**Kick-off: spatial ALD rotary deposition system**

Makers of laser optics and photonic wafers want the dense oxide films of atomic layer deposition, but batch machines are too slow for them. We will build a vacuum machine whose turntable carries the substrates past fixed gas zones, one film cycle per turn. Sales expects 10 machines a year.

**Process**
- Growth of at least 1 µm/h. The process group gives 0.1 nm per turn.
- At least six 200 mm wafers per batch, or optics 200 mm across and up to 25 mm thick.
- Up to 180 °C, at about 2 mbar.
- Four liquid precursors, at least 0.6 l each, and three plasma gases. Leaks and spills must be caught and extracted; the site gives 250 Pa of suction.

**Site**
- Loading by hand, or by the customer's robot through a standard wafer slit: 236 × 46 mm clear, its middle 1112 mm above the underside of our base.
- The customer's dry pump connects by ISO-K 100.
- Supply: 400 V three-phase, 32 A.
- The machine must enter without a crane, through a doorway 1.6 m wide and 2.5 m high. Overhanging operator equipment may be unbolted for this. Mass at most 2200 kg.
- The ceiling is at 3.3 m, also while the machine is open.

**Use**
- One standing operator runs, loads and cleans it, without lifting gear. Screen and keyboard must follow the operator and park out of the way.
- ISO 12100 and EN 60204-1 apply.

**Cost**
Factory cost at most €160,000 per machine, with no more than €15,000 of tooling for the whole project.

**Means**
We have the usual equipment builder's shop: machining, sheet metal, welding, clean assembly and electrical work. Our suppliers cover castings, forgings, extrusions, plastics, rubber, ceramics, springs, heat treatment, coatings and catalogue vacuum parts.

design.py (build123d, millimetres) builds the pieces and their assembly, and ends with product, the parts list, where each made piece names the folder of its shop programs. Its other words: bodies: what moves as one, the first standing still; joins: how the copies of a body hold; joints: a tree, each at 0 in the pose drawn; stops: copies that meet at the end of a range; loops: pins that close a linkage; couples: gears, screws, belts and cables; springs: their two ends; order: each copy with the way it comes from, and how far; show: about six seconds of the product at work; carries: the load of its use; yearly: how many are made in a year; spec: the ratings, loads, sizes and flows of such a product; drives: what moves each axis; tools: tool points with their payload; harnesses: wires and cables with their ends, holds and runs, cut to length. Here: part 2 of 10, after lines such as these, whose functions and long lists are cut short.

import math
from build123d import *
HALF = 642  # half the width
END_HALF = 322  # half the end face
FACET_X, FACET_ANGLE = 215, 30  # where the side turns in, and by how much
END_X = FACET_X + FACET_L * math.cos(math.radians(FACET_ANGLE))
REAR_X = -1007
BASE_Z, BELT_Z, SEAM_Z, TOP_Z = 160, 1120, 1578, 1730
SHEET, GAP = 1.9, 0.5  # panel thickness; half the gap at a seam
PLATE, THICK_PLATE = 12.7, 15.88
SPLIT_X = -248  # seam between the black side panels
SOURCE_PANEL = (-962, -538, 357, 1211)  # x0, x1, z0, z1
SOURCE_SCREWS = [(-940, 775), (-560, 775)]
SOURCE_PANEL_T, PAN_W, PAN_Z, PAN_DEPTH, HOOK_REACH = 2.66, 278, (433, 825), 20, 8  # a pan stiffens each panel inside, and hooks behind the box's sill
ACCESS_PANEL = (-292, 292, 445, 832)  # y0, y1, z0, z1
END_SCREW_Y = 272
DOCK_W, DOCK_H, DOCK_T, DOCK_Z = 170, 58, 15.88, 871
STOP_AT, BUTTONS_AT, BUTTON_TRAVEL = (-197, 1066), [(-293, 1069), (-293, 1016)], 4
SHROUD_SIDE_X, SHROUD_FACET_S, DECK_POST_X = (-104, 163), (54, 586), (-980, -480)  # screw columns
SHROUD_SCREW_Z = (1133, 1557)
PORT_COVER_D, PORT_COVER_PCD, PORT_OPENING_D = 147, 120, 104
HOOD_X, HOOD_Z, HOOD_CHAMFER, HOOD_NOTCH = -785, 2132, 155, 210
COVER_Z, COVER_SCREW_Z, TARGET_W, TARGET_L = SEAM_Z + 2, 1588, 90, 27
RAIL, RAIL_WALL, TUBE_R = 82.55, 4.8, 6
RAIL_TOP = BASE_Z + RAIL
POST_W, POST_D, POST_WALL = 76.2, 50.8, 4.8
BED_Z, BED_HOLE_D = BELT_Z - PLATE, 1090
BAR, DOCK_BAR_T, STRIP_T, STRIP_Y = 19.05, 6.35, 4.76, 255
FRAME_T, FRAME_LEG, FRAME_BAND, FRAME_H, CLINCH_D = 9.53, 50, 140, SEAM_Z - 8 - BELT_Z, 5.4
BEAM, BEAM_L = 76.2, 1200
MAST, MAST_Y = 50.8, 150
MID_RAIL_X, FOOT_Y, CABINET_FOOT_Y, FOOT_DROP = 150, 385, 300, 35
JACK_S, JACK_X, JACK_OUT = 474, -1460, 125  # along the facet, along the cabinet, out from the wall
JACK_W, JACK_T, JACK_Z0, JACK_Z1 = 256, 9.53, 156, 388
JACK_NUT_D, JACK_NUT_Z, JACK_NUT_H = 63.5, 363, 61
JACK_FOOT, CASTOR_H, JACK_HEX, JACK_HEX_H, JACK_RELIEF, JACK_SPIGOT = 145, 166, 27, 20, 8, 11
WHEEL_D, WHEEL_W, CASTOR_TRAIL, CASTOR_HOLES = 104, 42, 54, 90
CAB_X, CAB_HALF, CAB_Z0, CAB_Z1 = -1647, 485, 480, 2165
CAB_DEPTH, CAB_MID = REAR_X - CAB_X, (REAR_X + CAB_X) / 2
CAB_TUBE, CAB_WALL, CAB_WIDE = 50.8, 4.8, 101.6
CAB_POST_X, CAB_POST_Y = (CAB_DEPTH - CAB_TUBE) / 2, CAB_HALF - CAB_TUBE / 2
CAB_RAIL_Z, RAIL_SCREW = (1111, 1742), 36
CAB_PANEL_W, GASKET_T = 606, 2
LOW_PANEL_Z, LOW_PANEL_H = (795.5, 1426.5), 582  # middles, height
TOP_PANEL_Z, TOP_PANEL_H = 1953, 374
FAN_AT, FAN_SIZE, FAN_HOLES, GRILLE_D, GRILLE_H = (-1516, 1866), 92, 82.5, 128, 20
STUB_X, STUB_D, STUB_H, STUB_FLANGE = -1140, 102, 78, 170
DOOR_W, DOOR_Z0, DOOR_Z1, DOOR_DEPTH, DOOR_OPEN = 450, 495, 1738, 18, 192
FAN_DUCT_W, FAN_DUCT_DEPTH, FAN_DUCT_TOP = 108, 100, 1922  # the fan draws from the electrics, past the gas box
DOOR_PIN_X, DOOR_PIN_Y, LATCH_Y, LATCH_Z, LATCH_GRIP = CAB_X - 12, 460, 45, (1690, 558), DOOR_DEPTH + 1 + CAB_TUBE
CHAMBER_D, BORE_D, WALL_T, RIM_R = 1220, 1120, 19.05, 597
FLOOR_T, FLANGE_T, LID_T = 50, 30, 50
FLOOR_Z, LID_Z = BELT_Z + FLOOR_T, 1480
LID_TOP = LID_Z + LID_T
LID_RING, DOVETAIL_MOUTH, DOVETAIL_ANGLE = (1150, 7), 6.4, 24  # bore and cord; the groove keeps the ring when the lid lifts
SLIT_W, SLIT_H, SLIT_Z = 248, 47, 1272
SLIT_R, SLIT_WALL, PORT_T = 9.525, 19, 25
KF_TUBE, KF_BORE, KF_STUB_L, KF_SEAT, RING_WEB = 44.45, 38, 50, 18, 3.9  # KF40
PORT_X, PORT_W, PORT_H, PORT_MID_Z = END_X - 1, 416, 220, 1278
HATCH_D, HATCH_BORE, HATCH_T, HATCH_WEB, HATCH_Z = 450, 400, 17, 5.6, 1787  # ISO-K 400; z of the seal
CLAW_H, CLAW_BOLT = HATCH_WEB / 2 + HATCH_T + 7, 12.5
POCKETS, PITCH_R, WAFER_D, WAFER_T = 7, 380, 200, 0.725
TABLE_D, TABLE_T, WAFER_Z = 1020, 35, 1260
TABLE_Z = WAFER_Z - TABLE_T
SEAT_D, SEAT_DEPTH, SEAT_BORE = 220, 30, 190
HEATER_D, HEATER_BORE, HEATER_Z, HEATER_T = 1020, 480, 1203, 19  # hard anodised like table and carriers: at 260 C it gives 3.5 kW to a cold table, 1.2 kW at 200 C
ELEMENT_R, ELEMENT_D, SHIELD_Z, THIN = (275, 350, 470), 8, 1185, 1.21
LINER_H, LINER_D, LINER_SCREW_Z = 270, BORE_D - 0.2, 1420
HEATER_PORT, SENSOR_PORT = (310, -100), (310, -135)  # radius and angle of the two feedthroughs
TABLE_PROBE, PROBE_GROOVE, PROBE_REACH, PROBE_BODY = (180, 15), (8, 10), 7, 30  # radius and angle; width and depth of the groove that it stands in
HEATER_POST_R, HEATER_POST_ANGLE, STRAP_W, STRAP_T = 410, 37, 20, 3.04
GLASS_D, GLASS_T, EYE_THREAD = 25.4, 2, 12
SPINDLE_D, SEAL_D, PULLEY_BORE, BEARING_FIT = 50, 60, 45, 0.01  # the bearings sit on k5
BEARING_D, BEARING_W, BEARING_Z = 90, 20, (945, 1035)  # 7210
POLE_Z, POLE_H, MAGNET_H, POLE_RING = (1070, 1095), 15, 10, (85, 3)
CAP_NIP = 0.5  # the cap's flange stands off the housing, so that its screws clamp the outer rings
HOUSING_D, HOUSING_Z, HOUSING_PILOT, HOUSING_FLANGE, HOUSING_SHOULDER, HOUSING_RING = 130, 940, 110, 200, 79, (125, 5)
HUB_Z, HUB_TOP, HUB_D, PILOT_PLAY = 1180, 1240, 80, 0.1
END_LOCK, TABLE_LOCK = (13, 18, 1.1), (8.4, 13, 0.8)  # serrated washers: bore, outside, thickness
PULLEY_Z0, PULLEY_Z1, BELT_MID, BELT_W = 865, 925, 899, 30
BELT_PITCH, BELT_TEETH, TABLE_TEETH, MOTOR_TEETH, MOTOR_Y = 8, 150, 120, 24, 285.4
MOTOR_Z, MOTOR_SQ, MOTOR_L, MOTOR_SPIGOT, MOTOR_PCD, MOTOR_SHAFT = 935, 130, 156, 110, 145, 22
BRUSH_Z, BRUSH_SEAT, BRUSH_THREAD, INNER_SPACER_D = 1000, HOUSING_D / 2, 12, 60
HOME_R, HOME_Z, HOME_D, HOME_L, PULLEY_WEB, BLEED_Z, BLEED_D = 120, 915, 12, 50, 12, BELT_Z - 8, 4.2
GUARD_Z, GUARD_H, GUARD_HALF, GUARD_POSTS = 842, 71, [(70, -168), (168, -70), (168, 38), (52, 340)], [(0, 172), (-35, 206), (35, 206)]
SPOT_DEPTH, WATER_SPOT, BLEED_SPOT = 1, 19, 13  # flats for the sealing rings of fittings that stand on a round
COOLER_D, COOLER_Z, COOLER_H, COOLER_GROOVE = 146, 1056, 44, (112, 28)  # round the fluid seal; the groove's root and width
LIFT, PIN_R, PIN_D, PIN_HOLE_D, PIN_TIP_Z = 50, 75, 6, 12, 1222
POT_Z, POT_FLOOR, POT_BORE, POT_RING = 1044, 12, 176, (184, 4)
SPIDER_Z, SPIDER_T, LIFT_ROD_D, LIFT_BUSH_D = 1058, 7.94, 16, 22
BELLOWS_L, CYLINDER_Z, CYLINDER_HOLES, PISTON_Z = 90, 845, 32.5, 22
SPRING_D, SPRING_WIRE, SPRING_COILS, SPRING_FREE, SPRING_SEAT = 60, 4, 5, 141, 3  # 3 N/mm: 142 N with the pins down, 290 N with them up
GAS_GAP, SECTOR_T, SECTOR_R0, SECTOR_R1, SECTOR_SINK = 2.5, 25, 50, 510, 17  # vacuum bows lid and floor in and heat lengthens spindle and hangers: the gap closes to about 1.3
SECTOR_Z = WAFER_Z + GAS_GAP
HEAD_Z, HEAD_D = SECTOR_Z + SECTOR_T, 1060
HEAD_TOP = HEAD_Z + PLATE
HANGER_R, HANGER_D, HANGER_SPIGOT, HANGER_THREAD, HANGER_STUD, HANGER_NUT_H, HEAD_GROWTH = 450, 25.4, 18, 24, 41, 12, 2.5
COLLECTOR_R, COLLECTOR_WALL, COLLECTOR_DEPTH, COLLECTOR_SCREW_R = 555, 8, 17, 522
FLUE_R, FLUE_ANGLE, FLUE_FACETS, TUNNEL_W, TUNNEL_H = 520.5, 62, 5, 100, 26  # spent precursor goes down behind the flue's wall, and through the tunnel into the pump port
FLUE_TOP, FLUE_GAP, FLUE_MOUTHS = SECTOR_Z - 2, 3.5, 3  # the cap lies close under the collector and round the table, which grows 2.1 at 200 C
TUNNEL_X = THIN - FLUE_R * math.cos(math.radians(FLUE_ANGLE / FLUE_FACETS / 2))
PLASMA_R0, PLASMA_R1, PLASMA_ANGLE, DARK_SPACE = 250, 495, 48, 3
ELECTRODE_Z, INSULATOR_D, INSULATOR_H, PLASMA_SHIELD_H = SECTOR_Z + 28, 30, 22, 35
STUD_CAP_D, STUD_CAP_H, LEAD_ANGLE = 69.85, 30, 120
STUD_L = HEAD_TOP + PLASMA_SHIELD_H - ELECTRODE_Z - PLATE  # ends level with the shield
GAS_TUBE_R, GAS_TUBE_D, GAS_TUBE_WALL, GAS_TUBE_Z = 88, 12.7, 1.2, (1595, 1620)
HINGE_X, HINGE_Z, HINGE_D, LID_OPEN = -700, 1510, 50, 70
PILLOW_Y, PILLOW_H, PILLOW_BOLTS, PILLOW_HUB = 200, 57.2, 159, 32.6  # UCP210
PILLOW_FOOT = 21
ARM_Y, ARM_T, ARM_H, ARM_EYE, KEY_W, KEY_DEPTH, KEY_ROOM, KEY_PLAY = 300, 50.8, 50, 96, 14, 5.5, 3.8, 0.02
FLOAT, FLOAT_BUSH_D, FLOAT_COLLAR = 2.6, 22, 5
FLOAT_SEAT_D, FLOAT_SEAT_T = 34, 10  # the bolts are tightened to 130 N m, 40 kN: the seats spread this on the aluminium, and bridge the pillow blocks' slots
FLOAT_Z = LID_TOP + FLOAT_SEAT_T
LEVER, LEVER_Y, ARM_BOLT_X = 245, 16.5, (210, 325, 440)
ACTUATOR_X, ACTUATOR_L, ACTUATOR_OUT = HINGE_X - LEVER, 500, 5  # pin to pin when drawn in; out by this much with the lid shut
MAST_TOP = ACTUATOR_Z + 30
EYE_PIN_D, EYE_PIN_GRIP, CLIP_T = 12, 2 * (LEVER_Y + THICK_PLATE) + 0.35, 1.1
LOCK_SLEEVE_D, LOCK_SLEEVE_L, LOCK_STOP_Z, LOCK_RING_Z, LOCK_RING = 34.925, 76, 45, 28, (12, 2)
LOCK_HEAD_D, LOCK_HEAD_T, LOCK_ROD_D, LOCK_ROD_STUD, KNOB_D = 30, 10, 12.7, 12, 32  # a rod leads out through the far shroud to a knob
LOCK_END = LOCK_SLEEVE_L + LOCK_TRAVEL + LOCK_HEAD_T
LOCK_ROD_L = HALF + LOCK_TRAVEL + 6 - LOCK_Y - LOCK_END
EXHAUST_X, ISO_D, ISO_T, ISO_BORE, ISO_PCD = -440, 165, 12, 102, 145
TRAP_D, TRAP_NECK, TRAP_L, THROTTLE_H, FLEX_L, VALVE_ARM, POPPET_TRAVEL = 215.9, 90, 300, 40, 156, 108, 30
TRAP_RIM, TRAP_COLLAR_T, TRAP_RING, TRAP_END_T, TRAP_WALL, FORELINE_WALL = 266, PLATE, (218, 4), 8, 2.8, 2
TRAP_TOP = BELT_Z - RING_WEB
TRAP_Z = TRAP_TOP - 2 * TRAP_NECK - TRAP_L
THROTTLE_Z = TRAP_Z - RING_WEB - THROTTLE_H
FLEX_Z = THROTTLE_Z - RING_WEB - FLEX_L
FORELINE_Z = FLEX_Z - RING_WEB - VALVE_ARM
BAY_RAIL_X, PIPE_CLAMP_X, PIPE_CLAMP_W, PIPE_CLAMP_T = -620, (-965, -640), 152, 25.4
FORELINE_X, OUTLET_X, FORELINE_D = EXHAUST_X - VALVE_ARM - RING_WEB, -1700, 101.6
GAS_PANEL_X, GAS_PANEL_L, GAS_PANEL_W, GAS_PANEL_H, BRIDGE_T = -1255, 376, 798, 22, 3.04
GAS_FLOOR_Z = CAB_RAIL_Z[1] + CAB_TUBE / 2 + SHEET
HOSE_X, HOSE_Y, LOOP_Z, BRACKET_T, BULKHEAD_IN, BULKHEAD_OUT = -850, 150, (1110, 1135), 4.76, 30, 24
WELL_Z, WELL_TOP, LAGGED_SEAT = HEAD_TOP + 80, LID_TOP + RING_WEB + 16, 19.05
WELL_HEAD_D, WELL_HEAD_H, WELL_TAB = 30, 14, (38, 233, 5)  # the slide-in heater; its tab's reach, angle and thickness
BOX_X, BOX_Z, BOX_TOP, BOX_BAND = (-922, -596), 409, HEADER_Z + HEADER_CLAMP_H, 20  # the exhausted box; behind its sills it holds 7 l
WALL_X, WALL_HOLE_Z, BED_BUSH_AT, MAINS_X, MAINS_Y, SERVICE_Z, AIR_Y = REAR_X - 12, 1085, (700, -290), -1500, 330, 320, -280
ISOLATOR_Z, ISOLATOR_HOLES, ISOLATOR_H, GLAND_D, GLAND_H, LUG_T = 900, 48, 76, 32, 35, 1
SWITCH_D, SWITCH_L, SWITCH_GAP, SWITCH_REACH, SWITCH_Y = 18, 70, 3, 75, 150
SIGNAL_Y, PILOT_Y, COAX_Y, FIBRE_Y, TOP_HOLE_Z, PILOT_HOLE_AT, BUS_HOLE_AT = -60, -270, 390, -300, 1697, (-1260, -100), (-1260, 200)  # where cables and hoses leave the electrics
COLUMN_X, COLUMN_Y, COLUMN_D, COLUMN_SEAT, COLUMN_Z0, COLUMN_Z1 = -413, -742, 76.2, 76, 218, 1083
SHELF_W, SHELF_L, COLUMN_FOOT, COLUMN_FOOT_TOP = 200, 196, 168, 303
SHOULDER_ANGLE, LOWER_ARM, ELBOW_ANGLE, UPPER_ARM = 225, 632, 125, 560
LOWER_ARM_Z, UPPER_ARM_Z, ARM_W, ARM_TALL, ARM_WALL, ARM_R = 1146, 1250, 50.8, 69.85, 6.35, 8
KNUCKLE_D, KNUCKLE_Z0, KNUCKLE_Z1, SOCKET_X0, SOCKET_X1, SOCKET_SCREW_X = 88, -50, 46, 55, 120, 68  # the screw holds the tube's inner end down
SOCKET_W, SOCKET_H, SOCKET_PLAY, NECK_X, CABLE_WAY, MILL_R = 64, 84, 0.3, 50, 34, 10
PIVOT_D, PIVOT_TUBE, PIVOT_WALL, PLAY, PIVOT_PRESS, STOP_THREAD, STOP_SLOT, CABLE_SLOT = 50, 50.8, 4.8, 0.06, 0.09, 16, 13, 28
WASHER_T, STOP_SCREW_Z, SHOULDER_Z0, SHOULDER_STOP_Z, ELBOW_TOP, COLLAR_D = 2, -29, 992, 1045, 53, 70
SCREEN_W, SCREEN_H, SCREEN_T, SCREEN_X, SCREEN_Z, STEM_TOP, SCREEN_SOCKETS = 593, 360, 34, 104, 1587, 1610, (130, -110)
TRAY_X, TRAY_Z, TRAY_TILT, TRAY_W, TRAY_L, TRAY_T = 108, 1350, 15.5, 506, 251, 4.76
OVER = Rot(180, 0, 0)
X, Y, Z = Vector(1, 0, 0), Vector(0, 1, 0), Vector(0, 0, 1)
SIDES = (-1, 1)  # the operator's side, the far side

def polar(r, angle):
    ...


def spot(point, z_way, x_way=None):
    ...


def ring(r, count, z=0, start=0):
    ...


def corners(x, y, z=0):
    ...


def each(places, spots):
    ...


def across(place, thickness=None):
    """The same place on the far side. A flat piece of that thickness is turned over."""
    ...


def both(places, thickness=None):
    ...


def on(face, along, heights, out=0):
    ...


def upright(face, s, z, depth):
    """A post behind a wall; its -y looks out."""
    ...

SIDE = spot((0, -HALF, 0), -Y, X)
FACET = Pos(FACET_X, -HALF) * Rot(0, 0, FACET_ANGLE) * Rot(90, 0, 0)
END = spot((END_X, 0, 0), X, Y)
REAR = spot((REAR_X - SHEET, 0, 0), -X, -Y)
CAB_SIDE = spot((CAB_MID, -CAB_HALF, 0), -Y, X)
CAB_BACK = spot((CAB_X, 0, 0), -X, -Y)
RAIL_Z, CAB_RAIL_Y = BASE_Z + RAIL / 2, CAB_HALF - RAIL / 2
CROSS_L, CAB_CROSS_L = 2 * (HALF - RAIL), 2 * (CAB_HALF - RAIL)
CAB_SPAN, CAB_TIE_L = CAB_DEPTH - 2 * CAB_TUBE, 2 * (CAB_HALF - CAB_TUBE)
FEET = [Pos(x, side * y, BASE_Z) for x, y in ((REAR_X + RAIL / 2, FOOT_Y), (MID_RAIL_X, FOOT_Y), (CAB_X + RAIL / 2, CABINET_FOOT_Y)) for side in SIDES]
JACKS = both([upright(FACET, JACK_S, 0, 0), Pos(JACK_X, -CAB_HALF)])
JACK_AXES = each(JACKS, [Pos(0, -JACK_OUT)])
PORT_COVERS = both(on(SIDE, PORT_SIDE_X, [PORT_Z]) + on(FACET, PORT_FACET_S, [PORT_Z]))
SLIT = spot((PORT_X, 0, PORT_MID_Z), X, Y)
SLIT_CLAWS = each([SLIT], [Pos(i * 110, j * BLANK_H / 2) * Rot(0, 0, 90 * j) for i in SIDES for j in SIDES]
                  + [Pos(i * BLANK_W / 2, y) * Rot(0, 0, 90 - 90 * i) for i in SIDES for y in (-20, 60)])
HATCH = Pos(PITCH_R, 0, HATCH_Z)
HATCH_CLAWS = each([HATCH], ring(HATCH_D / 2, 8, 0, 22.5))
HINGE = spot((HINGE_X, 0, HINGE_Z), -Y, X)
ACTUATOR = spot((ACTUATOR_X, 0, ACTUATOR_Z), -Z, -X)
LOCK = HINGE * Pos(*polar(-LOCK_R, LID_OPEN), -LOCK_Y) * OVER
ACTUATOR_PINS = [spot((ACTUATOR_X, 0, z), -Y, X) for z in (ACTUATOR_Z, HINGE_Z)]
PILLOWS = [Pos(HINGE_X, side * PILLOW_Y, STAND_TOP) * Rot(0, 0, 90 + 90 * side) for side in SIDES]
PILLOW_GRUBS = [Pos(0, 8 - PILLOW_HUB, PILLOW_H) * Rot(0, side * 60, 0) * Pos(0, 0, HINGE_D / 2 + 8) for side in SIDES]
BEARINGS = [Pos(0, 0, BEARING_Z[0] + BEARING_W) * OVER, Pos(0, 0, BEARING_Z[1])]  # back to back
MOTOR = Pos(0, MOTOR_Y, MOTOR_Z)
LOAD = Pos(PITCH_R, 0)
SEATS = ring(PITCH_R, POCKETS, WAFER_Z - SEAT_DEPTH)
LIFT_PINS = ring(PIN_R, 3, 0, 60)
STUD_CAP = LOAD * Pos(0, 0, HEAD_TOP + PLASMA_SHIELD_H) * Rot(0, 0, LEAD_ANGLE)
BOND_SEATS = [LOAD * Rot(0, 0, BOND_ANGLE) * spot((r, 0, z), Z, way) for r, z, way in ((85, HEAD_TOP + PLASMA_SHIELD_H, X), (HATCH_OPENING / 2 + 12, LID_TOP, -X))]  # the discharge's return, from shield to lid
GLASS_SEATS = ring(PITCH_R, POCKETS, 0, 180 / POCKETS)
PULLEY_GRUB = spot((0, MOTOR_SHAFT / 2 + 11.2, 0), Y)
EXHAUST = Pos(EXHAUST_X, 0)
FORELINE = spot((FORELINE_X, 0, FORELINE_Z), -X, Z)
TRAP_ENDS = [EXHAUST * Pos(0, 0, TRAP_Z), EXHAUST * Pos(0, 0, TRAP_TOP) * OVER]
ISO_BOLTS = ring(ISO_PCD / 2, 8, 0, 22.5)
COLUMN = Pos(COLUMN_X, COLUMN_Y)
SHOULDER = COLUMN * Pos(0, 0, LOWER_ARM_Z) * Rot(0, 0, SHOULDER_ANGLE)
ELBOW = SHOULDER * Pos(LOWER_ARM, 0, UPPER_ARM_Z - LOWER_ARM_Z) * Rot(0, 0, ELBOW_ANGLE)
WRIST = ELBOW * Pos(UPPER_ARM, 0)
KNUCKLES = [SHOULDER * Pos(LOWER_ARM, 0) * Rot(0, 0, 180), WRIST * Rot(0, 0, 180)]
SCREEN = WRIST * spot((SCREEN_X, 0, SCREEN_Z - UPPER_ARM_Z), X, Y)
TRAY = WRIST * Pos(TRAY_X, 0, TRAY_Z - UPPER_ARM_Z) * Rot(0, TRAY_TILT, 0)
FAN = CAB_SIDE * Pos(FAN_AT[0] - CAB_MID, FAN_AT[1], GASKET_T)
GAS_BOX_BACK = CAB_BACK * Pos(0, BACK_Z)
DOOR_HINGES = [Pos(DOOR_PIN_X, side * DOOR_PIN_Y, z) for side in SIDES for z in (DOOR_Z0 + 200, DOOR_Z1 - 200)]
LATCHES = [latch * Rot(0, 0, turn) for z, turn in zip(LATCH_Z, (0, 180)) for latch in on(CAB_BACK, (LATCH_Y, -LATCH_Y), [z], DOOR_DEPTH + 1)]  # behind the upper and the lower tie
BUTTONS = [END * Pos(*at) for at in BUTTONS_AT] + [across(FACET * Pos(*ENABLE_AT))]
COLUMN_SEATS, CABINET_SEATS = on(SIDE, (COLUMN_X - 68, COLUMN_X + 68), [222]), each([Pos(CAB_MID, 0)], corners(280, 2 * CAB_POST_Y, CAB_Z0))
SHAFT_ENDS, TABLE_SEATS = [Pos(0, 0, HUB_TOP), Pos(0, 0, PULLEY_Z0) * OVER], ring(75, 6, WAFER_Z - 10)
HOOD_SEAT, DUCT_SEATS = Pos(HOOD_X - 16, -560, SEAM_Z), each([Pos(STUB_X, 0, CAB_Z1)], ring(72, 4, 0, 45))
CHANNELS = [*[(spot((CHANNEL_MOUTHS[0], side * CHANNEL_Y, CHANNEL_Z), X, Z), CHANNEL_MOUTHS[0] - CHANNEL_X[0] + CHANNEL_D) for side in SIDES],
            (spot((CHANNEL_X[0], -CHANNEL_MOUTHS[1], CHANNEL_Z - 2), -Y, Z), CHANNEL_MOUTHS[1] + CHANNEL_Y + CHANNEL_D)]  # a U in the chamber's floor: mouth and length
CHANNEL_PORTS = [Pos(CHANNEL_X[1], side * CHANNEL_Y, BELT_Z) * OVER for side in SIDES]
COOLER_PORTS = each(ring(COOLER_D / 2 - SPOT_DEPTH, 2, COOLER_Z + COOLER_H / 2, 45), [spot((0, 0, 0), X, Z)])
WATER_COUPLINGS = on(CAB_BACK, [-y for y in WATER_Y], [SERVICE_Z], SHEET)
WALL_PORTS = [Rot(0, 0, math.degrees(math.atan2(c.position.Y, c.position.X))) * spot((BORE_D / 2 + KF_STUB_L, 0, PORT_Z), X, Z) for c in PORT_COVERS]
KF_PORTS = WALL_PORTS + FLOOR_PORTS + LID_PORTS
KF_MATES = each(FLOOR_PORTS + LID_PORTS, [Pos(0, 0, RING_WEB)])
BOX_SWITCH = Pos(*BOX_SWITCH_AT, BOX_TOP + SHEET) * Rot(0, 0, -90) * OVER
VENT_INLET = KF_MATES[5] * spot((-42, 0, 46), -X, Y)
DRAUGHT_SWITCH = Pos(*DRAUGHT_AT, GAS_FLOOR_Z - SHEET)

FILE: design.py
# Saddles for the process wiring: what each is bonded to, its place, the way it looks, and the way across its cable
SADDLES = {
    **{name: ("Bed plate-1", (x, y, BED_Z), -Z, way) for name, x, y, way in (
        ("signals", -965, SIGNAL_Y, Y), ("fork", -660, SIGNAL_Y, Y), ("vent", -480, -330, Y), ("gauge", -480, 330, Y), ("pirani", -280, 520, Y), ("sensors", 200, 560, Y), ("coax out", -960, COAX_Y - 25, Y),
        ("fibre low", -700, -380, Y))},
    **{name: ("Cabinet wall-1", (WALL_X + SHEET, y, z), X, Y) for name, y, z in (("probes", 130, 760), ("jackets", -90, 560), ("fibres", FIBRE_Y, 1450))},
    **{f"{name} {k}": ("Source box-1", (BOX_X[0] + SHEET, side * y, z), X, Z) for name, y, z in (("jacket", 190, 520), ("probe", 300, 625)) for k, side in enumerate(SIDES, 1)},
    **{name: (f"Mast-{k}", (ACTUATOR_X + MAST / 2, side * (MAST_Y - 9), 1300), X, Y) for name, k, side in (("fibre mast", 1, -1), ("coax mast", 2, 1))},
    **{name: ("Lid-1", (x, y, LID_TOP), Z, Y) for name, x, y in (("fibre lid", -200, -205), ("fibre end", 60, -270), ("coax lid", -200, 205), ("coax end", 30, 290), ("tape lid", -560, 195))},
    **{name: ("Chamber floor-1", (x, y, BELT_Z), -Z, Y) for name, x, y in (("fibre floor", -200, -480), ("fibre window", 120, -440))},
    **{name: ("Gas panel-1", (x, y, GAS_FLOOR_Z + GAS_PANEL_H), Z, way) for name, x, y, way in (("pilots", -1160, -100, Y), ("far pilots", -1100, 200, X), ("bus", -1206, 60, X))},
    "coax in": ("Cabinet wide rail-2", (-1200, CAB_HALF - CAB_TUBE, WALL_HOLE_Z), -Y, Z),
    "draught": ("Gas box floor-1", (-1420, -390, GAS_FLOOR_Z - SHEET), -Z, Y),
    "nitrogen": ("Frame post-1", (SPLIT_X, SHEET + POST_D - HALF, 720), Y, X),
    **{f"relief {k}": ("Chamber floor-1", (*polar(RIM_R, angle), FLOOR_Z), Z, Vector(*polar(1, angle))) for k, angle in enumerate((50, 88, 126), 1)},
}

AT = {  # where the copies of each piece stand
    # frame
    "Near rail": [spot((REAR_X, RAIL / 2 - HALF, RAIL_Z), X, -Y)],
    "Far rail": [spot((REAR_X, HALF - RAIL / 2, RAIL_Z), X, Y)],
    "Facet rail": [FACET * spot((0, RAIL_Z, -RAIL / 2), X, Z), across(FACET) * spot((0, RAIL_Z, -RAIL / 2), -X, Z)],
    "End rail": [END * spot((-END_HALF, RAIL_Z, -RAIL / 2), X, Z)],
    "Foot rail": [spot((x, -CROSS_L / 2, RAIL_Z), Y, X) for x in (REAR_X + RAIL / 2, MID_RAIL_X)],
    "Bay rail": [spot((BAY_RAIL_X, -CROSS_L / 2, RAIL_Z), Y, X)],
    "Plinth low rail": [spot((CAB_X, side * CAB_RAIL_Y, RAIL_Z), X, Y) for side in SIDES],
    "Plinth top rail": [spot((CAB_MID + side * CAB_DEPTH / 2, side * CAB_RAIL_Y, CAB_Z0 - RAIL / 2), X * -side, Y * -side) for side in SIDES],
    "Plinth end rail": [spot((CAB_X + RAIL / 2, -CAB_CROSS_L / 2, RAIL_Z), Y, X)],
    "Plinth cross rail": [spot((x, -CAB_CROSS_L / 2, CAB_Z0 - RAIL / 2), Y, X) for x in (CAB_X + RAIL / 2, REAR_X - RAIL / 2)],
    "Plinth web": both([CAB_SIDE * Pos(0, RAIL_TOP, -PLATE)], PLATE),
    "Drip floor": [Pos(0, 0, BASE_Z - SHEET)],
    "Jack pad": both([FACET * Pos(JACK_S, RAIL_TOP, -SHEET - PLATE)]),
    "Rear post": [Pos(REAR_X + POST_W / 2, side * (HALF - SHEET - POST_D / 2), RAIL_TOP) for side in SIDES],
    "Bay post": [Pos(SOURCE_SCREWS[1][0] + 29, side * (HALF - SHEET - POST_D / 2), RAIL_TOP) for side in SIDES],
    "Seam post": [Pos(SPLIT_X, side * (HALF - SHEET - POST_D / 2), RAIL_TOP) for side in SIDES],
    "Front post": both([upright(FACET, JACK_S, RAIL_TOP, SHEET + PLATE + POST_D / 2)]),
    "Near corner strip": [Pos(END_X, -END_HALF, RAIL_TOP)],
    "Far corner strip": [Pos(END_X, END_HALF, RAIL_TOP)],
    "Dock bar": [END * Pos(0, DOCK_Z, -SHEET - DOCK_BAR_T)],
    "Bed plate": [Pos(0, 0, BED_Z)],
    "Lift beam": [spot((x, -BEAM_L / 2, BELT_Z + BEAM / 2), Y, X) for x in (HINGE_X, ACTUATOR_X)],
    "Hinge stand": [Pos(HINGE_X, side * PILLOW_Y, BELT_Z + BEAM) for side in SIDES],
    "Stand cap": each(PILLOWS, [Pos(0, 0, -THICK_PLATE)]),
    "Mast": [Pos(ACTUATOR_X, side * MAST_Y, BELT_Z + BEAM) for side in SIDES],
    "Mast head": [spot((ACTUATOR_X, -MAST_Y - MAST / 2, MAST_TOP + MAST / 2), Y, X)],
    "Mast lug": both([ACTUATOR_PINS[0] * Pos(0, 0, LEVER_Y)], THICK_PLATE),
    "Side frame": both([SIDE * Pos(0, BELT_Z, -SHEET - FRAME_T)], FRAME_T),
    "Facet frame": both([FACET * Pos(0, BELT_Z, -SHEET - FRAME_T)], FRAME_T),
    "Shroud post": both([upright(END, -END_SCREW_Y, BELT_Z, SHEET + BAR / 2)]),
    "Deck post": both([upright(SIDE, x, BELT_Z, SHEET + BAR / 2) for x in DECK_POST_X]),
    "Foot bush": FEET,
    "Rail bush": COLUMN_SEATS + CABINET_SEATS,
    "Cable tube": [SIDE * Pos(COLUMN_X, RAIL_Z)],
    "Levelling foot": each(FEET, [Pos(0, 0, -FOOT_DROP)]),
    # jacks
    "Jack back": each(JACKS, [spot((0, 0, JACK_Z0), -Y, X)]),
    "Jack shelf": each(JACKS, [Pos(0, 0, JACK_Z1 - PLATE)]),
    "Jack gusset": each(JACKS, [spot((side * (JACK_W / 2 - 7) + JACK_T / 2, -JACK_T, JACK_Z0), -X, -Y) for side in SIDES]),
    "Jack nut": each(JACK_AXES, [Pos(0, 0, JACK_NUT_Z)]),
    "Jack screw": each(JACK_AXES, [Pos(0, 0, CASTOR_H + THICK_PLATE)]),
    "Jack foot": each(JACK_AXES, [Pos(0, 0, CASTOR_H)]),
    "Jack bolt": each(JACKS, [spot((side * 70, -JACK_T, z), -Y) for side in SIDES for z in (268, 335)]),
    "Castor plate": JACK_AXES,
    "Castor fork": JACK_AXES,
    "Castor wheel": each(JACK_AXES, [spot((-CASTOR_TRAIL, 0, WHEEL_D / 2), Y, X)]),
    "Castor screw": each(each(JACK_AXES, corners(CASTOR_HOLES, CASTOR_HOLES, CASTOR_H - 6)), [OVER]),
    # panels
    "Near bay panel": [Pos(REAR_X, -HALF, RAIL_TOP)],
    "Far bay panel": [Pos(REAR_X, HALF, RAIL_TOP)],
    "Near front panel": [Pos(FACET_X, -HALF, RAIL_TOP)],
    "Far front panel": [Pos(FACET_X, HALF, RAIL_TOP)],
    "End panel": [Pos(END_X, 0, RAIL_TOP)],
    "Panel screw": both(on(SIDE, [SPLIT_X - 24], (346, 949)) + on(SIDE, [SPLIT_X + 24], (301, 905)) + [FACET * Pos(590, 952), FACET * Pos(601, 527)]
                        + on(END, [-307], (300, 906)) + on(REAR, [HALF - SHEET - POST_D / 2], (346, 949))),
    "Access panel": [END * Pos(0, ACCESS_PANEL[2])],
    "Source panel": both([SIDE * Pos(sum(SOURCE_PANEL[:2]) / 2, SOURCE_PANEL[2])]),
    "Panel pan": both([SIDE * Pos(sum(BOX_X) / 2, sum(PAN_Z) / 2)]),
    "Access screw": both(on(END, [-END_SCREW_Y], (465, 812), SHEET) + [SIDE * Pos(x, z, SOURCE_PANEL_T) for x, z in SOURCE_SCREWS]),
    "Dock pad": [END * Pos(0, DOCK_Z)],
    "Dock screw": each([END * Pos(0, DOCK_Z)], corners(140, 35, DOCK_T - 5)),
    "Stop guard": [END * Pos(*STOP_AT)],
    "Stop head": [END * Pos(*STOP_AT)],
    "Button barrel": BUTTONS,
    "Button cap": BUTTONS,
    "Contact block": each([END * Pos(*STOP_AT)] + BUTTONS, [Pos(0, 0, -SHEET)]),
    "Near shroud": [Pos(REAR_X, -HALF, BELT_Z)],
    "Far shroud": [Pos(REAR_X, HALF, BELT_Z)],
    "Facet shroud": both([FACET * Pos(0, BELT_Z, -SHEET)], SHEET),
    "End shroud": [END * Pos(0, BELT_Z, -SHEET)],
    "Shroud screw": both(on(SIDE, DECK_POST_X + SHROUD_SIDE_X, SHROUD_SCREW_Z) + on(FACET, SHROUD_FACET_S, SHROUD_SCREW_Z) + on(END, [-END_SCREW_Y], SHROUD_SCREW_Z)),
    "Lid switch": [END * Pos(0, SHROUD_SCREW_Z[1], -SHEET)],
    "Lid switch screw": on(END, (-83, 83), SHROUD_SCREW_Z[1:]),
    "Port cover": PORT_COVERS,
    "Port cover screw": each(PORT_COVERS, ring(PORT_COVER_PCD / 2, 4, SHEET, 45)),
    "Deck": [Pos(REAR_X, 0, SEAM_Z - SHEET)],
    "Deck screw": [Pos(x, side * (HALF - SHEET - BAR / 2), SEAM_Z) for x in DECK_POST_X for side in SIDES],
    "Hood": [Pos(HOOD_X, 0, SEAM_Z)],
    "Hood rib": both([SIDE * Pos(HOOD_X, SEAM_Z, -SHEET - 4.76)], 4.76),
    "Hood screw": both([HOOD_SEAT * Pos(0, 0, SHEET), spot((REAR_X + SHEET, -CAB_POST_Y, HOOD_Z + 18), X)]),
    "Hood nut": both([HOOD_SEAT * Pos(0, 0, -SHEET) * OVER]),
    "Near cheek": [Pos(REAR_X, -HALF, SEAM_Z)],
    "Far cheek": [Pos(REAR_X, HALF, SEAM_Z)],
    "Cheek screw": both([SIDE * Pos(x, z) for x, z in ((-976, 2116), (-807, 1921), (-976, 1600), (-807, 1600))]),
    # chamber
    "Chamber floor": [Pos(0, 0, BELT_Z)],
    "Chamber wall": [Pos(0, 0, FLOOR_Z)],
    "Chamber flange": [Pos(0, 0, LID_Z - FLANGE_T)],
    "Chamber bolt": ring(RIM_R, 8, FLOOR_Z, 22.5),
    "Lid seal": [Pos(0, 0, LID_Z - 0.38 * LID_RING[1])],
    "Lid dowel": ring(RIM_R, 2, LID_Z - 20, 90),
    "Liner": [Pos(0, 0, FLOOR_Z)],
    "Flue wall": ring(0, 1, FLOOR_Z, 180),
    "Flue cap": ring(0, 1, FLUE_TOP - BRACKET_T, 180),
    "Flue tunnel": [spot((TUNNEL_X, 0, FLOOR_Z + TUNNEL_H), -Z, Y)],
    "Liner screw": each(ring(LINER_D / 2 - THIN - PLAY, 4, LINER_SCREW_Z, 45), [spot((0, 0, 0), -X, Z)]),
    "Slit port": [SLIT],
    "Slit channel": each([Pos(PORT_X, 0, SLIT_Z)], [turn * Pos(0, 0, SLIT_R - SLIT_H / 2) for turn in (Location(), OVER)]),
    "Slit seal": [SLIT * Pos(0, SLIT_Z - PORT_MID_Z)],
    "Slit blank": [SLIT],
    "Slit claw": SLIT_CLAWS,
    "Slit screw": each(SLIT_CLAWS, [Pos(9, 0, PLATE + 7)]),
    "KF stub": each(KF_PORTS, [OVER]),
    "KF ring": each(KF_PORTS, [Pos(0, 0, RING_WEB / 2)]),
    "KF clamp": each(KF_PORTS, [Pos(0, 0, RING_WEB / 2)]),
    "KF clamp jaw": each(KF_PORTS, [Pos(0, 0, RING_WEB / 2) * OVER]),
    "KF blank": each(WALL_PORTS[:-1], [Pos(0, 0, RING_WEB)]),
    "Monitor window": [KF_MATES[0], KF_MATES[6]],
    "Heater feedthrough": [KF_MATES[1]],
    "Thermocouple feedthrough": [KF_MATES[2]],
    "Capacitance gauge": [KF_MATES[3]],
    "Pirani gauge": [KF_MATES[4]],
    "Vent valve": [KF_MATES[5]],
    "Relief valve": [WALL_PORTS[-1] * Pos(0, 0, RING_WEB)],
    "Vent tee": [VENT_INLET],
    "Plasma feedthrough": [KF_MATES[7]],
    # heater and table
    "Heater post": ring(HEATER_POST_R, 6, FLOOR_Z, HEATER_POST_ANGLE),
    "Heater screw": ring(HEATER_POST_R, 6, HEATER_Z, HEATER_POST_ANGLE),
    "Heat shield": [Pos(0, 0, SHIELD_Z)],
    "Element strap": ring(HEATER_POST_R, 6, HEATER_Z - STRAP_T, HEATER_POST_ANGLE),
    "Heater plate": [Pos(0, 0, HEATER_Z)],
    "Inner element": [Pos(0, 0, HEATER_Z + ELEMENT_D / 2)],
    "Middle element": [Pos(0, 0, HEATER_Z + ELEMENT_D / 2)],
    "Outer element": [Pos(0, 0, HEATER_Z + ELEMENT_D / 2)],
    "Thermocouple": [Rot(0, 0, SENSOR_PORT[1] + side * 14) * Pos(SENSOR_PORT[0], 0, HEATER_Z) * Rot(0, 0, -90 * side) for side in SIDES],
    "Table probe": [Pos(*polar(*TABLE_PROBE), BELT_Z) * OVER],
    "Table": [Pos(0, 0, TABLE_Z)],
    "Table lock washer": TABLE_SEATS,
    "Table screw": each(TABLE_SEATS, [Pos(0, 0, TABLE_LOCK[2])]),
    "Hub": [Pos(0, 0, HUB_Z)],
    "Carrier": SEATS,
    "Carrier pin": each(SEATS, [Pos(-(SEAT_D + SEAT_BORE) / 4, 0, -5)]),
    "Wafer": each(SEATS[1:], [Pos(0, 0, SEAT_DEPTH - WAFER_T)]),
    "Test glass": [GLASS_SEATS[-1] * Pos(0, 0, WAFER_Z - GLASS_T)],
    # spindle and drive
    "Spindle housing": [Pos(0, 0, HOUSING_Z)],
    "Water jacket": [Pos(0, 0, COOLER_Z)],
    "Water fitting": COOLER_PORTS + CHANNEL_PORTS[:1],
    "Flow switch": CHANNEL_PORTS[1:],
    "Channel plug": [mouth for mouth, _ in CHANNELS],
    "Water coupling": WATER_COUPLINGS,
    "Coupling nut": each(WATER_COUPLINGS, [OVER * Pos(0, 0, SHEET)]),
    "Bleed fitting": [spot((SPOT_DEPTH - HOUSING_FLANGE / 2, 0, BLEED_Z), -X, Z)],
    "Spindle seal": [Pos(0, 0, BELT_Z - 0.38 * HOUSING_RING[1])],
    "Spindle bolt": each(ring(85, 8, BELT_Z - 20, 22.5), [OVER]),
    "Spindle": [Pos(0, 0, PULLEY_Z0)],
    "Pole piece": [Pos(0, 0, z) for z in POLE_Z],
    "Pole seal": [Pos(0, 0, z + POLE_H / 2) for z in POLE_Z],
    "Seal magnet": [Pos(0, 0, POLE_Z[0] + POLE_H)],
    "Bleed ring": [Pos(0, 0, POLE_Z[1] + POLE_H)],
    "Bearing spacer": [Pos(0, 0, BEARING_Z[0] + BEARING_W)],
    "Inner spacer": [Pos(0, 0, BEARING_Z[0] + BEARING_W)],
    "Earthing brush": [spot((0, -BRUSH_SEAT, BRUSH_Z), -Y, Z)],
    "Bearing outer": BEARINGS,
    "Bearing inner": BEARINGS,
    "Lock nut": [Pos(0, 0, BEARING_Z[0]) * OVER],
    "Bearing cap": [Pos(0, 0, HOUSING_Z - CAP_NIP)],
    "Cap screw": each(ring(55, 6, HOUSING_Z - CAP_NIP - 12), [OVER]),
    "Spindle key": [Pos(SPINDLE_D / 2, 0, (HUB_Z + HUB_TOP) / 2), Pos(PULLEY_BORE / 2, 0, (PULLEY_Z0 + PULLEY_Z1) / 2)],
    "End washer": SHAFT_ENDS,
    "End lock washer": each(SHAFT_ENDS, [Pos(0, 0, 6)]),
    "End screw": each(SHAFT_ENDS, [Pos(0, 0, 6 + END_LOCK[2])]),
    "Table pulley": [Pos(0, 0, BELT_MID)],
    "Home flag": [Pos(0, HOME_R, BELT_MID + PULLEY_WEB / 2)],
    "Motor pulley": [Pos(0, MOTOR_Y, BELT_MID)],
    "Pulley grub": [Pos(0, MOTOR_Y, BELT_MID) * PULLEY_GRUB],
    "Belt": [Pos(0, 0, BELT_MID) * Rot(0, 0, 90)],
    "Motor case": [MOTOR * Rot(0, 180, 0)],
    "Motor shaft": [MOTOR * Rot(0, 180, 0)],
    "Motor screw": each([MOTOR], ring(MOTOR_PCD / 2, 4, 12, 45)),
    "Motor plate": [MOTOR * Pos(0, 0, -PLATE)],
    "Home sensor": [Pos(0, HOME_R, HOME_Z)],
    "Sensor nut": [Pos(0, HOME_R, MOTOR_Z), *each([DRAUGHT_SWITCH, BOX_SWITCH], [Pos(0, 0, SHEET)])],
    "Motor post": each([MOTOR], corners(190, 140)),
    "Guard post": [Pos(*at, GUARD_Z) for at in GUARD_POSTS],
    "Belt guard": [Pos(0, 0, GUARD_Z - SHEET)],
    "Guard screw": [Pos(*at, GUARD_Z - SHEET) * OVER for at in GUARD_POSTS],
    "Motor plate screw": each(each([MOTOR], corners(190, 140, -PLATE)), [OVER]),
    # wafer lift
    "Lift pot": [LOAD * Pos(0, 0, POT_Z)],
    "Lift seal": [LOAD * Pos(0, 0, BELT_Z - 0.38 * POT_RING[1])],
    "Lift pot screw": each(each([LOAD], ring(106, 6, BELT_Z - 12, 30)), [OVER]),
    "Lift bush": [LOAD * Pos(0, 0, POT_Z)],
    "Lift bellows": [LOAD * Pos(0, 0, POT_Z - BELLOWS_L)],
    "Lift spring": [LOAD * Pos(0, 0, POT_Z - BELLOWS_L - SPRING_SEAT)],
    "Lift rod": [LOAD * Pos(0, 0, POT_Z - BELLOWS_L)],
    "Lift spider": [LOAD * Pos(0, 0, SPIDER_Z)],
    "Spider set screw": [LOAD * spot((15, 0, SPIDER_Z + SPIDER_T / 2), X)],
    "Lift pin": each([LOAD * Pos(0, 0, SPIDER_Z + SPIDER_T)], LIFT_PINS),
    "Lift post": each([LOAD], ring(60, 3, CYLINDER_Z)),
    "Cylinder plate": [LOAD * Pos(0, 0, CYLINDER_Z - JACK_T)],
    "Reed switch": [LOAD * spot((0, 23.5, CYLINDER_Z + PISTON_Z + rise), Y, X * side) for rise, side in zip((0, LIFT), SIDES)],  # tail to tail
    "Cylinder body": [LOAD * Pos(0, 0, CYLINDER_Z)],
    "Cylinder rod": [LOAD * Pos(0, 0, CYLINDER_Z)],
    "Cylinder screw": each(each([LOAD * Pos(0, 0, CYLINDER_Z - JACK_T)], ring(60, 3) + corners(CYLINDER_HOLES, CYLINDER_HOLES)), [OVER]),
    # lid and gas head
    "Lid": [Pos(0, 0, LID_Z)],
    "Hatch neck": [LOAD * Pos(0, 0, LID_TOP)],
    "Hatch flange": [HATCH * OVER * Pos(0, 0, HATCH_WEB / 2)],
    "Hatch ring": [HATCH],
    "Hatch blank": [HATCH * Pos(0, 0, HATCH_WEB / 2)],
    "Hatch claw": HATCH_CLAWS + each(HATCH_CLAWS, [OVER]),
    "Claw bolt": each(HATCH_CLAWS, [Pos(CLAW_BOLT, 0, CLAW_H)]),
    "Claw nut": each(HATCH_CLAWS, [OVER * Pos(CLAW_BOLT, 0, CLAW_H)]),
    "Gas flange ring": [Pos(0, 0, LID_TOP + RING_WEB / 2)],
    "Gas flange": [Pos(0, 0, LID_TOP + RING_WEB)],
    "Gas flange screw": ring(130, 12, LID_TOP + RING_WEB + 16),
    "Purge tube": [Pos(0, side * GAS_TUBE_R, HEAD_Z) for side in SIDES],
    "Plasma tube": [Pos(GAS_TUBE_R, 0, HEAD_Z)],
    "Vapour tube": [Pos(-GAS_TUBE_R, 0, HEAD_Z)],
    "Vapour well": [Pos(-GAS_TUBE_R, 0, WELL_Z)],
    "Well heater": [Pos(-GAS_TUBE_R, 0, WELL_TOP)],
    "Well screw": [Pos(-GAS_TUBE_R, 0, WELL_TOP) * Pos(*polar(*WELL_TAB[:2]), WELL_TAB[2])],
    "Tube tape": [Pos(-GAS_TUBE_R, 0, LID_TOP)],
    "Hanger": ring(HANGER_R, 4, HEAD_Z, 45),
    "Hanger nut": each(ring(HANGER_R, 4, LID_Z, 45), [OVER]),
    "Hanger washer": ring(HANGER_R, 4, HEAD_Z - 6, 45),
    "Hanger screw": each(ring(HANGER_R, 4, HEAD_Z - 6, 45), [OVER]),
    "Head plate": [Pos(0, 0, HEAD_Z)],
    "Purge sector": ring(0, 2, SECTOR_Z, -90),
    "Injector": ring(0, 1, SECTOR_Z, 180),
    "Collector": ring(0, 1, SECTOR_Z, 180),
    "Collector screw": [Pos(*polar(COLLECTOR_SCREW_R, angle), HEAD_TOP) for angle in (155, 180, 205)],
    "Centre baffle": [Pos(0, 0, SECTOR_Z)],

    "Sector screw": [Pos(*polar(r, angle), SECTOR_Z + SECTOR_SINK) * OVER for r, angles in ((30, (0, 180)), (61, (90, 180, 270)), (501, (40, 90, 140, 160, 200, 220, 270, 320))) for angle in angles],
    "Plasma shield": [Pos(0, 0, HEAD_TOP)],
    "Shield screw": [Pos(*polar(r, side * 18), HEAD_TOP + PLASMA_SHIELD_H) for r in (PLASMA_R0 - 9, PLASMA_R1 + 9) for side in SIDES],
    "Electrode": [Pos(0, 0, ELECTRODE_Z)],
    "Electrode stud": [LOAD * Pos(0, 0, ELECTRODE_Z + PLATE)],
    "Stud bush": [LOAD * Pos(0, 0, HEAD_TOP + PLASMA_SHIELD_H)],
    "Stud cap": [STUD_CAP],
    "Bond screw": each(BOND_SEATS, [Pos(0, 0, LUG_T)]),
    "Stud cap screw": each([STUD_CAP], ring(21, 2, STUD_CAP_H, 90)),
    "Stud screw": [LOAD * Pos(0, 0, ELECTRODE_Z + PLATE + STUD_L + 1)],
    "Insulator": each([LOAD], ring(85, 3, ELECTRODE_Z + PLATE, 60)),
    "Insulator screw": each(each([LOAD], ring(85, 3, 0, 60)), [Pos(0, 0, HEAD_TOP + PLASMA_SHIELD_H), Pos(0, 0, ELECTRODE_Z + 5) * OVER]),
    "Cover post": [Pos(*polar(565, angle), LID_TOP) for angle in (-100, -35, 35, 100)],
    "Cover ring": [Pos(0, 0, COVER_SCREW_Z - PLATE / 2)],
    "Cover ring screw": [Pos(*polar(565, angle), COVER_SCREW_Z + PLATE / 2) for angle in (-100, -35, 35, 100)],
    "Cover top": [Pos(0, 0, TOP_Z)],
    "Front skirt": [Pos(END_X, 0, COVER_Z)],
    "Near skirt": [Pos(0, -HALF, COVER_Z)],
    "Far skirt": [Pos(0, HALF, COVER_Z)],
    "Cover screw": both(on(SIDE, SHROUD_SIDE_X, [COVER_SCREW_Z]) + on(FACET, SHROUD_FACET_S, [COVER_SCREW_Z]) + on(END, [-END_SCREW_Y], [COVER_SCREW_Z])),
    # lid lift
    "Pillow block": PILLOWS,
    "Pillow insert": PILLOWS,
    "Pillow grub": each(PILLOWS, PILLOW_GRUBS),
    "Hinge spacer": both([HINGE * Pos(0, 0, PILLOW_Y + PILLOW_HUB)]),
    "Pillow bolt": each(PILLOWS, ring(PILLOW_BOLTS / 2, 2, PILLOW_FOOT + FLOAT_SEAT_T)),
    "Pillow washer": each(PILLOWS, ring(PILLOW_BOLTS / 2, 2, PILLOW_FOOT)),
    "Hinge shaft": [HINGE],
    "Lever": both([HINGE * Pos(0, 0, LEVER_Y)], THICK_PLATE),
    "Lid arm": [HINGE * Pos(0, 0, -side * ARM_Y) for side in SIDES],
    "Lid seat": [Pos(HINGE_X + x, side * ARM_Y, LID_TOP) for side in SIDES for x in ARM_BOLT_X],
    "Float bush": [Pos(HINGE_X + x, side * ARM_Y, FLOAT_Z) for side in SIDES for x in ARM_BOLT_X],
    "Hinge key": each([HINGE * Pos(0, 0, -side * ARM_Y) for side in SIDES], ring(HINGE_D / 2, 2)),
    "Arm set screw": [Pos(HINGE_X, side * ARM_Y, HINGE_Z + HINGE_D / 2 + 8) for side in SIDES],
    "Arm bolt": [Pos(HINGE_X + x, side * ARM_Y, FLOAT_Z + FLOAT + ARM_H + FLOAT_COLLAR) for side in SIDES for x in ARM_BOLT_X],
    "Actuator case": [ACTUATOR],
    "Actuator rod": [ACTUATOR * Pos(0, 0, ACTUATOR_OUT)],
    "Actuator pin": each(ACTUATOR_PINS, [Pos(0, 0, LEVER_Y + THICK_PLATE)]),
    "Actuator clip": each(ACTUATOR_PINS, [Pos(0, 0, LEVER_Y + THICK_PLATE - EYE_PIN_GRIP - CLIP_T - 0.05)]),
    "Lock stand": [LOCK * Pos(0, 0, LOCK_END - LOCK_HEAD_T / 2 - SWITCH_REACH) * OVER],
    "Lock sleeve": [LOCK],
    "Lock bolt": [LOCK],
    "Lock rod": [LOCK * Pos(0, 0, LOCK_END)],
    "Lock knob": [LOCK * Pos(0, 0, LOCK_END + LOCK_ROD_L)],
    "Lock ring": [LOCK * Pos(0, 0, LOCK_RING_Z)],
    "Lock stop": [LOCK * spot((0, -22.2, LOCK_STOP_Z), -Y)],
    # exhaust
    "Exhaust ring": [EXHAUST * Pos(0, 0, z - RING_WEB / 2) for z in (BELT_Z, TRAP_Z, THROTTLE_Z, FLEX_Z)] + [FORELINE * Pos(0, 0, -RING_WEB / 2)],
    "Trap end": each(TRAP_ENDS, [Pos(0, 0, TRAP_NECK - TRAP_END_T)]),
    "Trap neck": each(TRAP_ENDS, [Pos(0, 0, ISO_T)]),
    "Trap collar": each(TRAP_ENDS, [Pos(0, 0, TRAP_NECK + TRAP_COLLAR_T) * OVER]),
    "Trap seal": each(TRAP_ENDS, [Pos(0, 0, TRAP_NECK + 0.38 * TRAP_RING[1])]),
    "Trap screw": each(each(TRAP_ENDS, ring(TRAP_RIM / 2 - 9, 6, TRAP_NECK - TRAP_END_T)), [OVER]),
    "Trap shell": [EXHAUST * Pos(0, 0, TRAP_Z + TRAP_NECK + TRAP_COLLAR_T)],
    "Trap mesh": [EXHAUST * Pos(0, 0, TRAP_Z + TRAP_NECK)],
    "Throttle body": [EXHAUST * Pos(0, 0, THROTTLE_Z + THROTTLE_H / 2)],
    "Throttle disc": [EXHAUST * Pos(0, 0, THROTTLE_Z + THROTTLE_H / 2)],
    "Exhaust bellows": [EXHAUST * Pos(0, 0, FLEX_Z)],
    "Valve body": [EXHAUST * Pos(0, 0, FORELINE_Z)],
    "Valve poppet": [EXHAUST * spot((0, 0, FORELINE_Z), X, Y)],
    "Foreline flange": [FORELINE, *TRAP_ENDS],
    "Foreline": [FORELINE * Pos(0, 0, ISO_T)],
    "Outlet flange": [spot((OUTLET_X, 0, FORELINE_Z), X, Z)],
    "Pipe clamp": [Pos(x, 0, FORELINE_Z) * half for half in (OVER, Location()) for x in PIPE_CLAMP_X],
    "Pipe clamp screw": [Pos(x, side * (PIPE_CLAMP_W / 2 - 12), RAIL_TOP + 90) for x in PIPE_CLAMP_X for side in SIDES],
    "Exhaust screw": each(each([EXHAUST * Pos(0, 0, TRAP_TOP) * OVER, EXHAUST * Pos(0, 0, TRAP_Z), EXHAUST * Pos(0, 0, FLEX_Z + FLEX_L) * OVER, EXHAUST * Pos(0, 0, FLEX_Z), FORELINE], [Pos(0, 0, ISO_T)]), ISO_BOLTS),
    # cabinet
    "Cabinet rear post": [Pos(CAB_MID - CAB_POST_X, side * CAB_POST_Y, CAB_Z0) for side in SIDES],
    "Cabinet front post": [Pos(CAB_MID + CAB_POST_X, side * CAB_POST_Y, CAB_Z0) for side in SIDES],
    **{name: [spot((CAB_MID + side * CAB_SPAN / 2, side * CAB_POST_Y, z), X * -side, Y * -side) for side in SIDES]
       for name, z in (("Cabinet sill", CAB_Z0 + CAB_TUBE / 2), ("Cabinet lower rail", CAB_RAIL_Z[0]), ("Cabinet upper rail", CAB_RAIL_Z[1]), ("Cabinet top rail", CAB_Z1 - CAB_TUBE / 2))},
    "Cabinet tie": [spot((CAB_MID + side * CAB_POST_X, -CAB_TIE_L / 2, z), Y, X) for side in SIDES for z in (CAB_Z0 + CAB_TUBE / 2, CAB_RAIL_Z[1], CAB_Z1 - CAB_TUBE / 2)],
    "Cabinet bolt": each(CABINET_SEATS, [Pos(0, 0, CAB_WALL)]),
    "Cabinet roof": [Pos(CAB_MID, 0, CAB_Z1)],
    "Gas box floor": [Pos(CAB_MID, 0, CAB_RAIL_Z[1] + CAB_TUBE / 2)],
    "Gas box wall": [spot((REAR_X - 12, 0, CAB_RAIL_Z[1] + CAB_TUBE / 2), X, Y)],
    "Lifting plate": [Pos(CAB_MID + i * (CAB_DEPTH / 2 - 18), j * (CAB_HALF - 18), CAB_Z1 + SHEET) * Rot(0, 0, 90 * k) for k, (i, j) in enumerate(((-1, -1), (1, -1), (1, 1), (-1, 1)))],
    "Eye bolt": each(each([Pos(CAB_MID, 0)], corners(CAB_DEPTH - 36, 2 * CAB_HALF - 36, CAB_Z1 + SHEET + JACK_T)), [Rot(0, 0, 45)]),
    "Duct stub": [Pos(STUB_X, 0, CAB_Z1 + SHEET)],
    "Duct screw": each(DUCT_SEATS, [Pos(0, 0, SHEET + 10)]),
    "Duct nut": each(DUCT_SEATS, [OVER]),
    "Low gasket": both(on(CAB_SIDE, [0], LOW_PANEL_Z)),
    "Top gasket": both(on(CAB_SIDE, [0], [TOP_PANEL_Z])),
    "Back gasket": [GAS_BOX_BACK],
    "Cabinet panel": both(on(CAB_SIDE, [0], LOW_PANEL_Z[::-1], GASKET_T))[:3],
    "Isolator panel": [across(CAB_SIDE * Pos(0, LOW_PANEL_Z[0], GASKET_T))],
    "Fan panel": on(CAB_SIDE, [0], [TOP_PANEL_Z], GASKET_T),
    "Fan duct": [spot((FAN_AT[0], FAN_DUCT_DEPTH - CAB_HALF, GAS_FLOOR_Z), -Y, X)],
    "Gas box panel": [across(CAB_SIDE * Pos(0, TOP_PANEL_Z, GASKET_T))],
    "Gas box back": [GAS_BOX_BACK * Pos(0, 0, GASKET_T)],
    "Back screw": on(GAS_BOX_BACK, (-CAB_POST_Y, CAB_POST_Y), (-170, 30, 180), GASKET_T + SHEET),
    "Cabinet screw": both(each(on(CAB_SIDE, [0], LOW_PANEL_Z, GASKET_T + SHEET), [Pos(i * CAB_POST_X, y) for i in SIDES for y in (-218, 0, 218)])
                          + on(CAB_SIDE, [0], [CAB_Z0 + RAIL_SCREW, *[z + side * RAIL_SCREW for z in CAB_RAIL_Z for side in SIDES][:3]], GASKET_T + SHEET)
                          + each(on(CAB_SIDE, [0], [TOP_PANEL_Z], GASKET_T + SHEET), [Pos(x, j * (TOP_PANEL_H / 2 - 12)) for j in SIDES for x in (-237, 0, 237)] + ring(CAB_POST_X, 2))),
    "Fan frame": [FAN],
    "Fan rotor": [FAN],
    "Fan grille": [FAN * Pos(0, 0, SHEET)],
    "Fan screw": each([FAN], corners(FAN_HOLES, FAN_HOLES, SHEET + 4)),
    "Service plate": [CAB_BACK * Pos(0, (BASE_Z + CAB_Z0) / 2)],
    "Service screw": on(CAB_BACK, (-360, 0, 360), (RAIL_Z, CAB_Z0 - RAIL / 2), SHEET),
    "Near door": [CAB_BACK * Pos(DOOR_W / 2 + 2, (DOOR_Z0 + DOOR_Z1) / 2, DOOR_DEPTH + 1)],
    "Far door": [CAB_BACK * Pos(-DOOR_W / 2 - 2, (DOOR_Z0 + DOOR_Z1) / 2, DOOR_DEPTH + 1)],
    "Hinge pin half": DOOR_HINGES,
    "Hinge cap half": [hinge * Rot(0, 0, -math.copysign(90, hinge.position.Y)) for hinge in DOOR_HINGES],
    "Latch body": LATCHES,
    "Latch nut": each(LATCHES, [OVER * Pos(0, 0, SHEET)]),
    "Latch spindle": LATCHES,
    "Latch cam": LATCHES,
    "Latch screw": each(LATCHES, [Pos(0, 0, -LATCH_GRIP - 4) * OVER]),
    # operator station
    "Column back": [SIDE * Pos(COLUMN_X, BASE_Z)],
    "Column shelf": [COLUMN * Pos(0, 0, BASE_Z)],
    "Column gusset": [spot((COLUMN_X + side * (SHELF_W / 2 - 7) + JACK_T / 2, -HALF - PLATE, BASE_Z + PLATE), -X, -Y) for side in SIDES],
    "Column flange": [COLUMN * Pos(0, 0, BASE_Z + PLATE)],
    "Column bolt": each(COLUMN_SEATS, [Pos(0, 0, PLATE)]),
    "Column foot": [COLUMN * Pos(0, 0, BASE_Z + 2 * PLATE)],
    "Column foot screw": each([COLUMN], corners(124, 124, BASE_Z + 2 * PLATE)),
    "Column": [COLUMN * Pos(0, 0, COLUMN_Z0) * Rot(0, 0, SHOULDER_ANGLE)],
    "Column set screw": [COLUMN * spot(((PLAY - COLUMN_SEAT) / 2 - 8, 0, z), -X) for z in (255, 285)],
    "Column washer": [COLUMN * Pos(0, 0, COLUMN_Z1)],
    "Shoulder": [SHOULDER],
    "Shoulder stop": [SHOULDER * spot((COLUMN_SEAT / 2 + 16.2, 0, SHOULDER_STOP_Z - LOWER_ARM_Z), X)],
    "Lower arm": [SHOULDER * spot((SOCKET_X0, 0, 0), X, Y)],
    "Upper arm": [ELBOW * spot((SOCKET_X0, 0, 0), X, Y)],
    "Knuckle": KNUCKLES,
    "Knuckle stop": each(KNUCKLES, [spot((-PIVOT_D / 2 - 16.2, 0, STOP_SCREW_Z), -X)]),
    "Knuckle washer": each(KNUCKLES, [Pos(0, 0, KNUCKLE_Z1)]),
    "Knuckle cap": each(KNUCKLES, [Pos(0, 0, KNUCKLE_Z0) * OVER]),
    "Socket screw": each([SHOULDER, KNUCKLES[0], ELBOW, KNUCKLES[1]], [Pos(SOCKET_SCREW_X, 0, -SOCKET_H / 2) * OVER]),
    "Elbow": [ELBOW],
    "Elbow cap": [ELBOW * Pos(0, 0, ELBOW_TOP)],
    "Elbow pivot": [KNUCKLES[0]],
    "Stem": [KNUCKLES[1]],
    "Tray bracket": [WRIST * Pos(0, 0, KNUCKLE_Z1 + WASHER_T)],
    "Tray": [TRAY],
    "Tray screw": [TRAY * Pos(x, 0, TRAY_T) for x in (25, 115)],
    "Screen mount": [WRIST * Pos(0, 0, SCREEN_Z - UPPER_ARM_Z)],
    "Screen plate": [SCREEN],
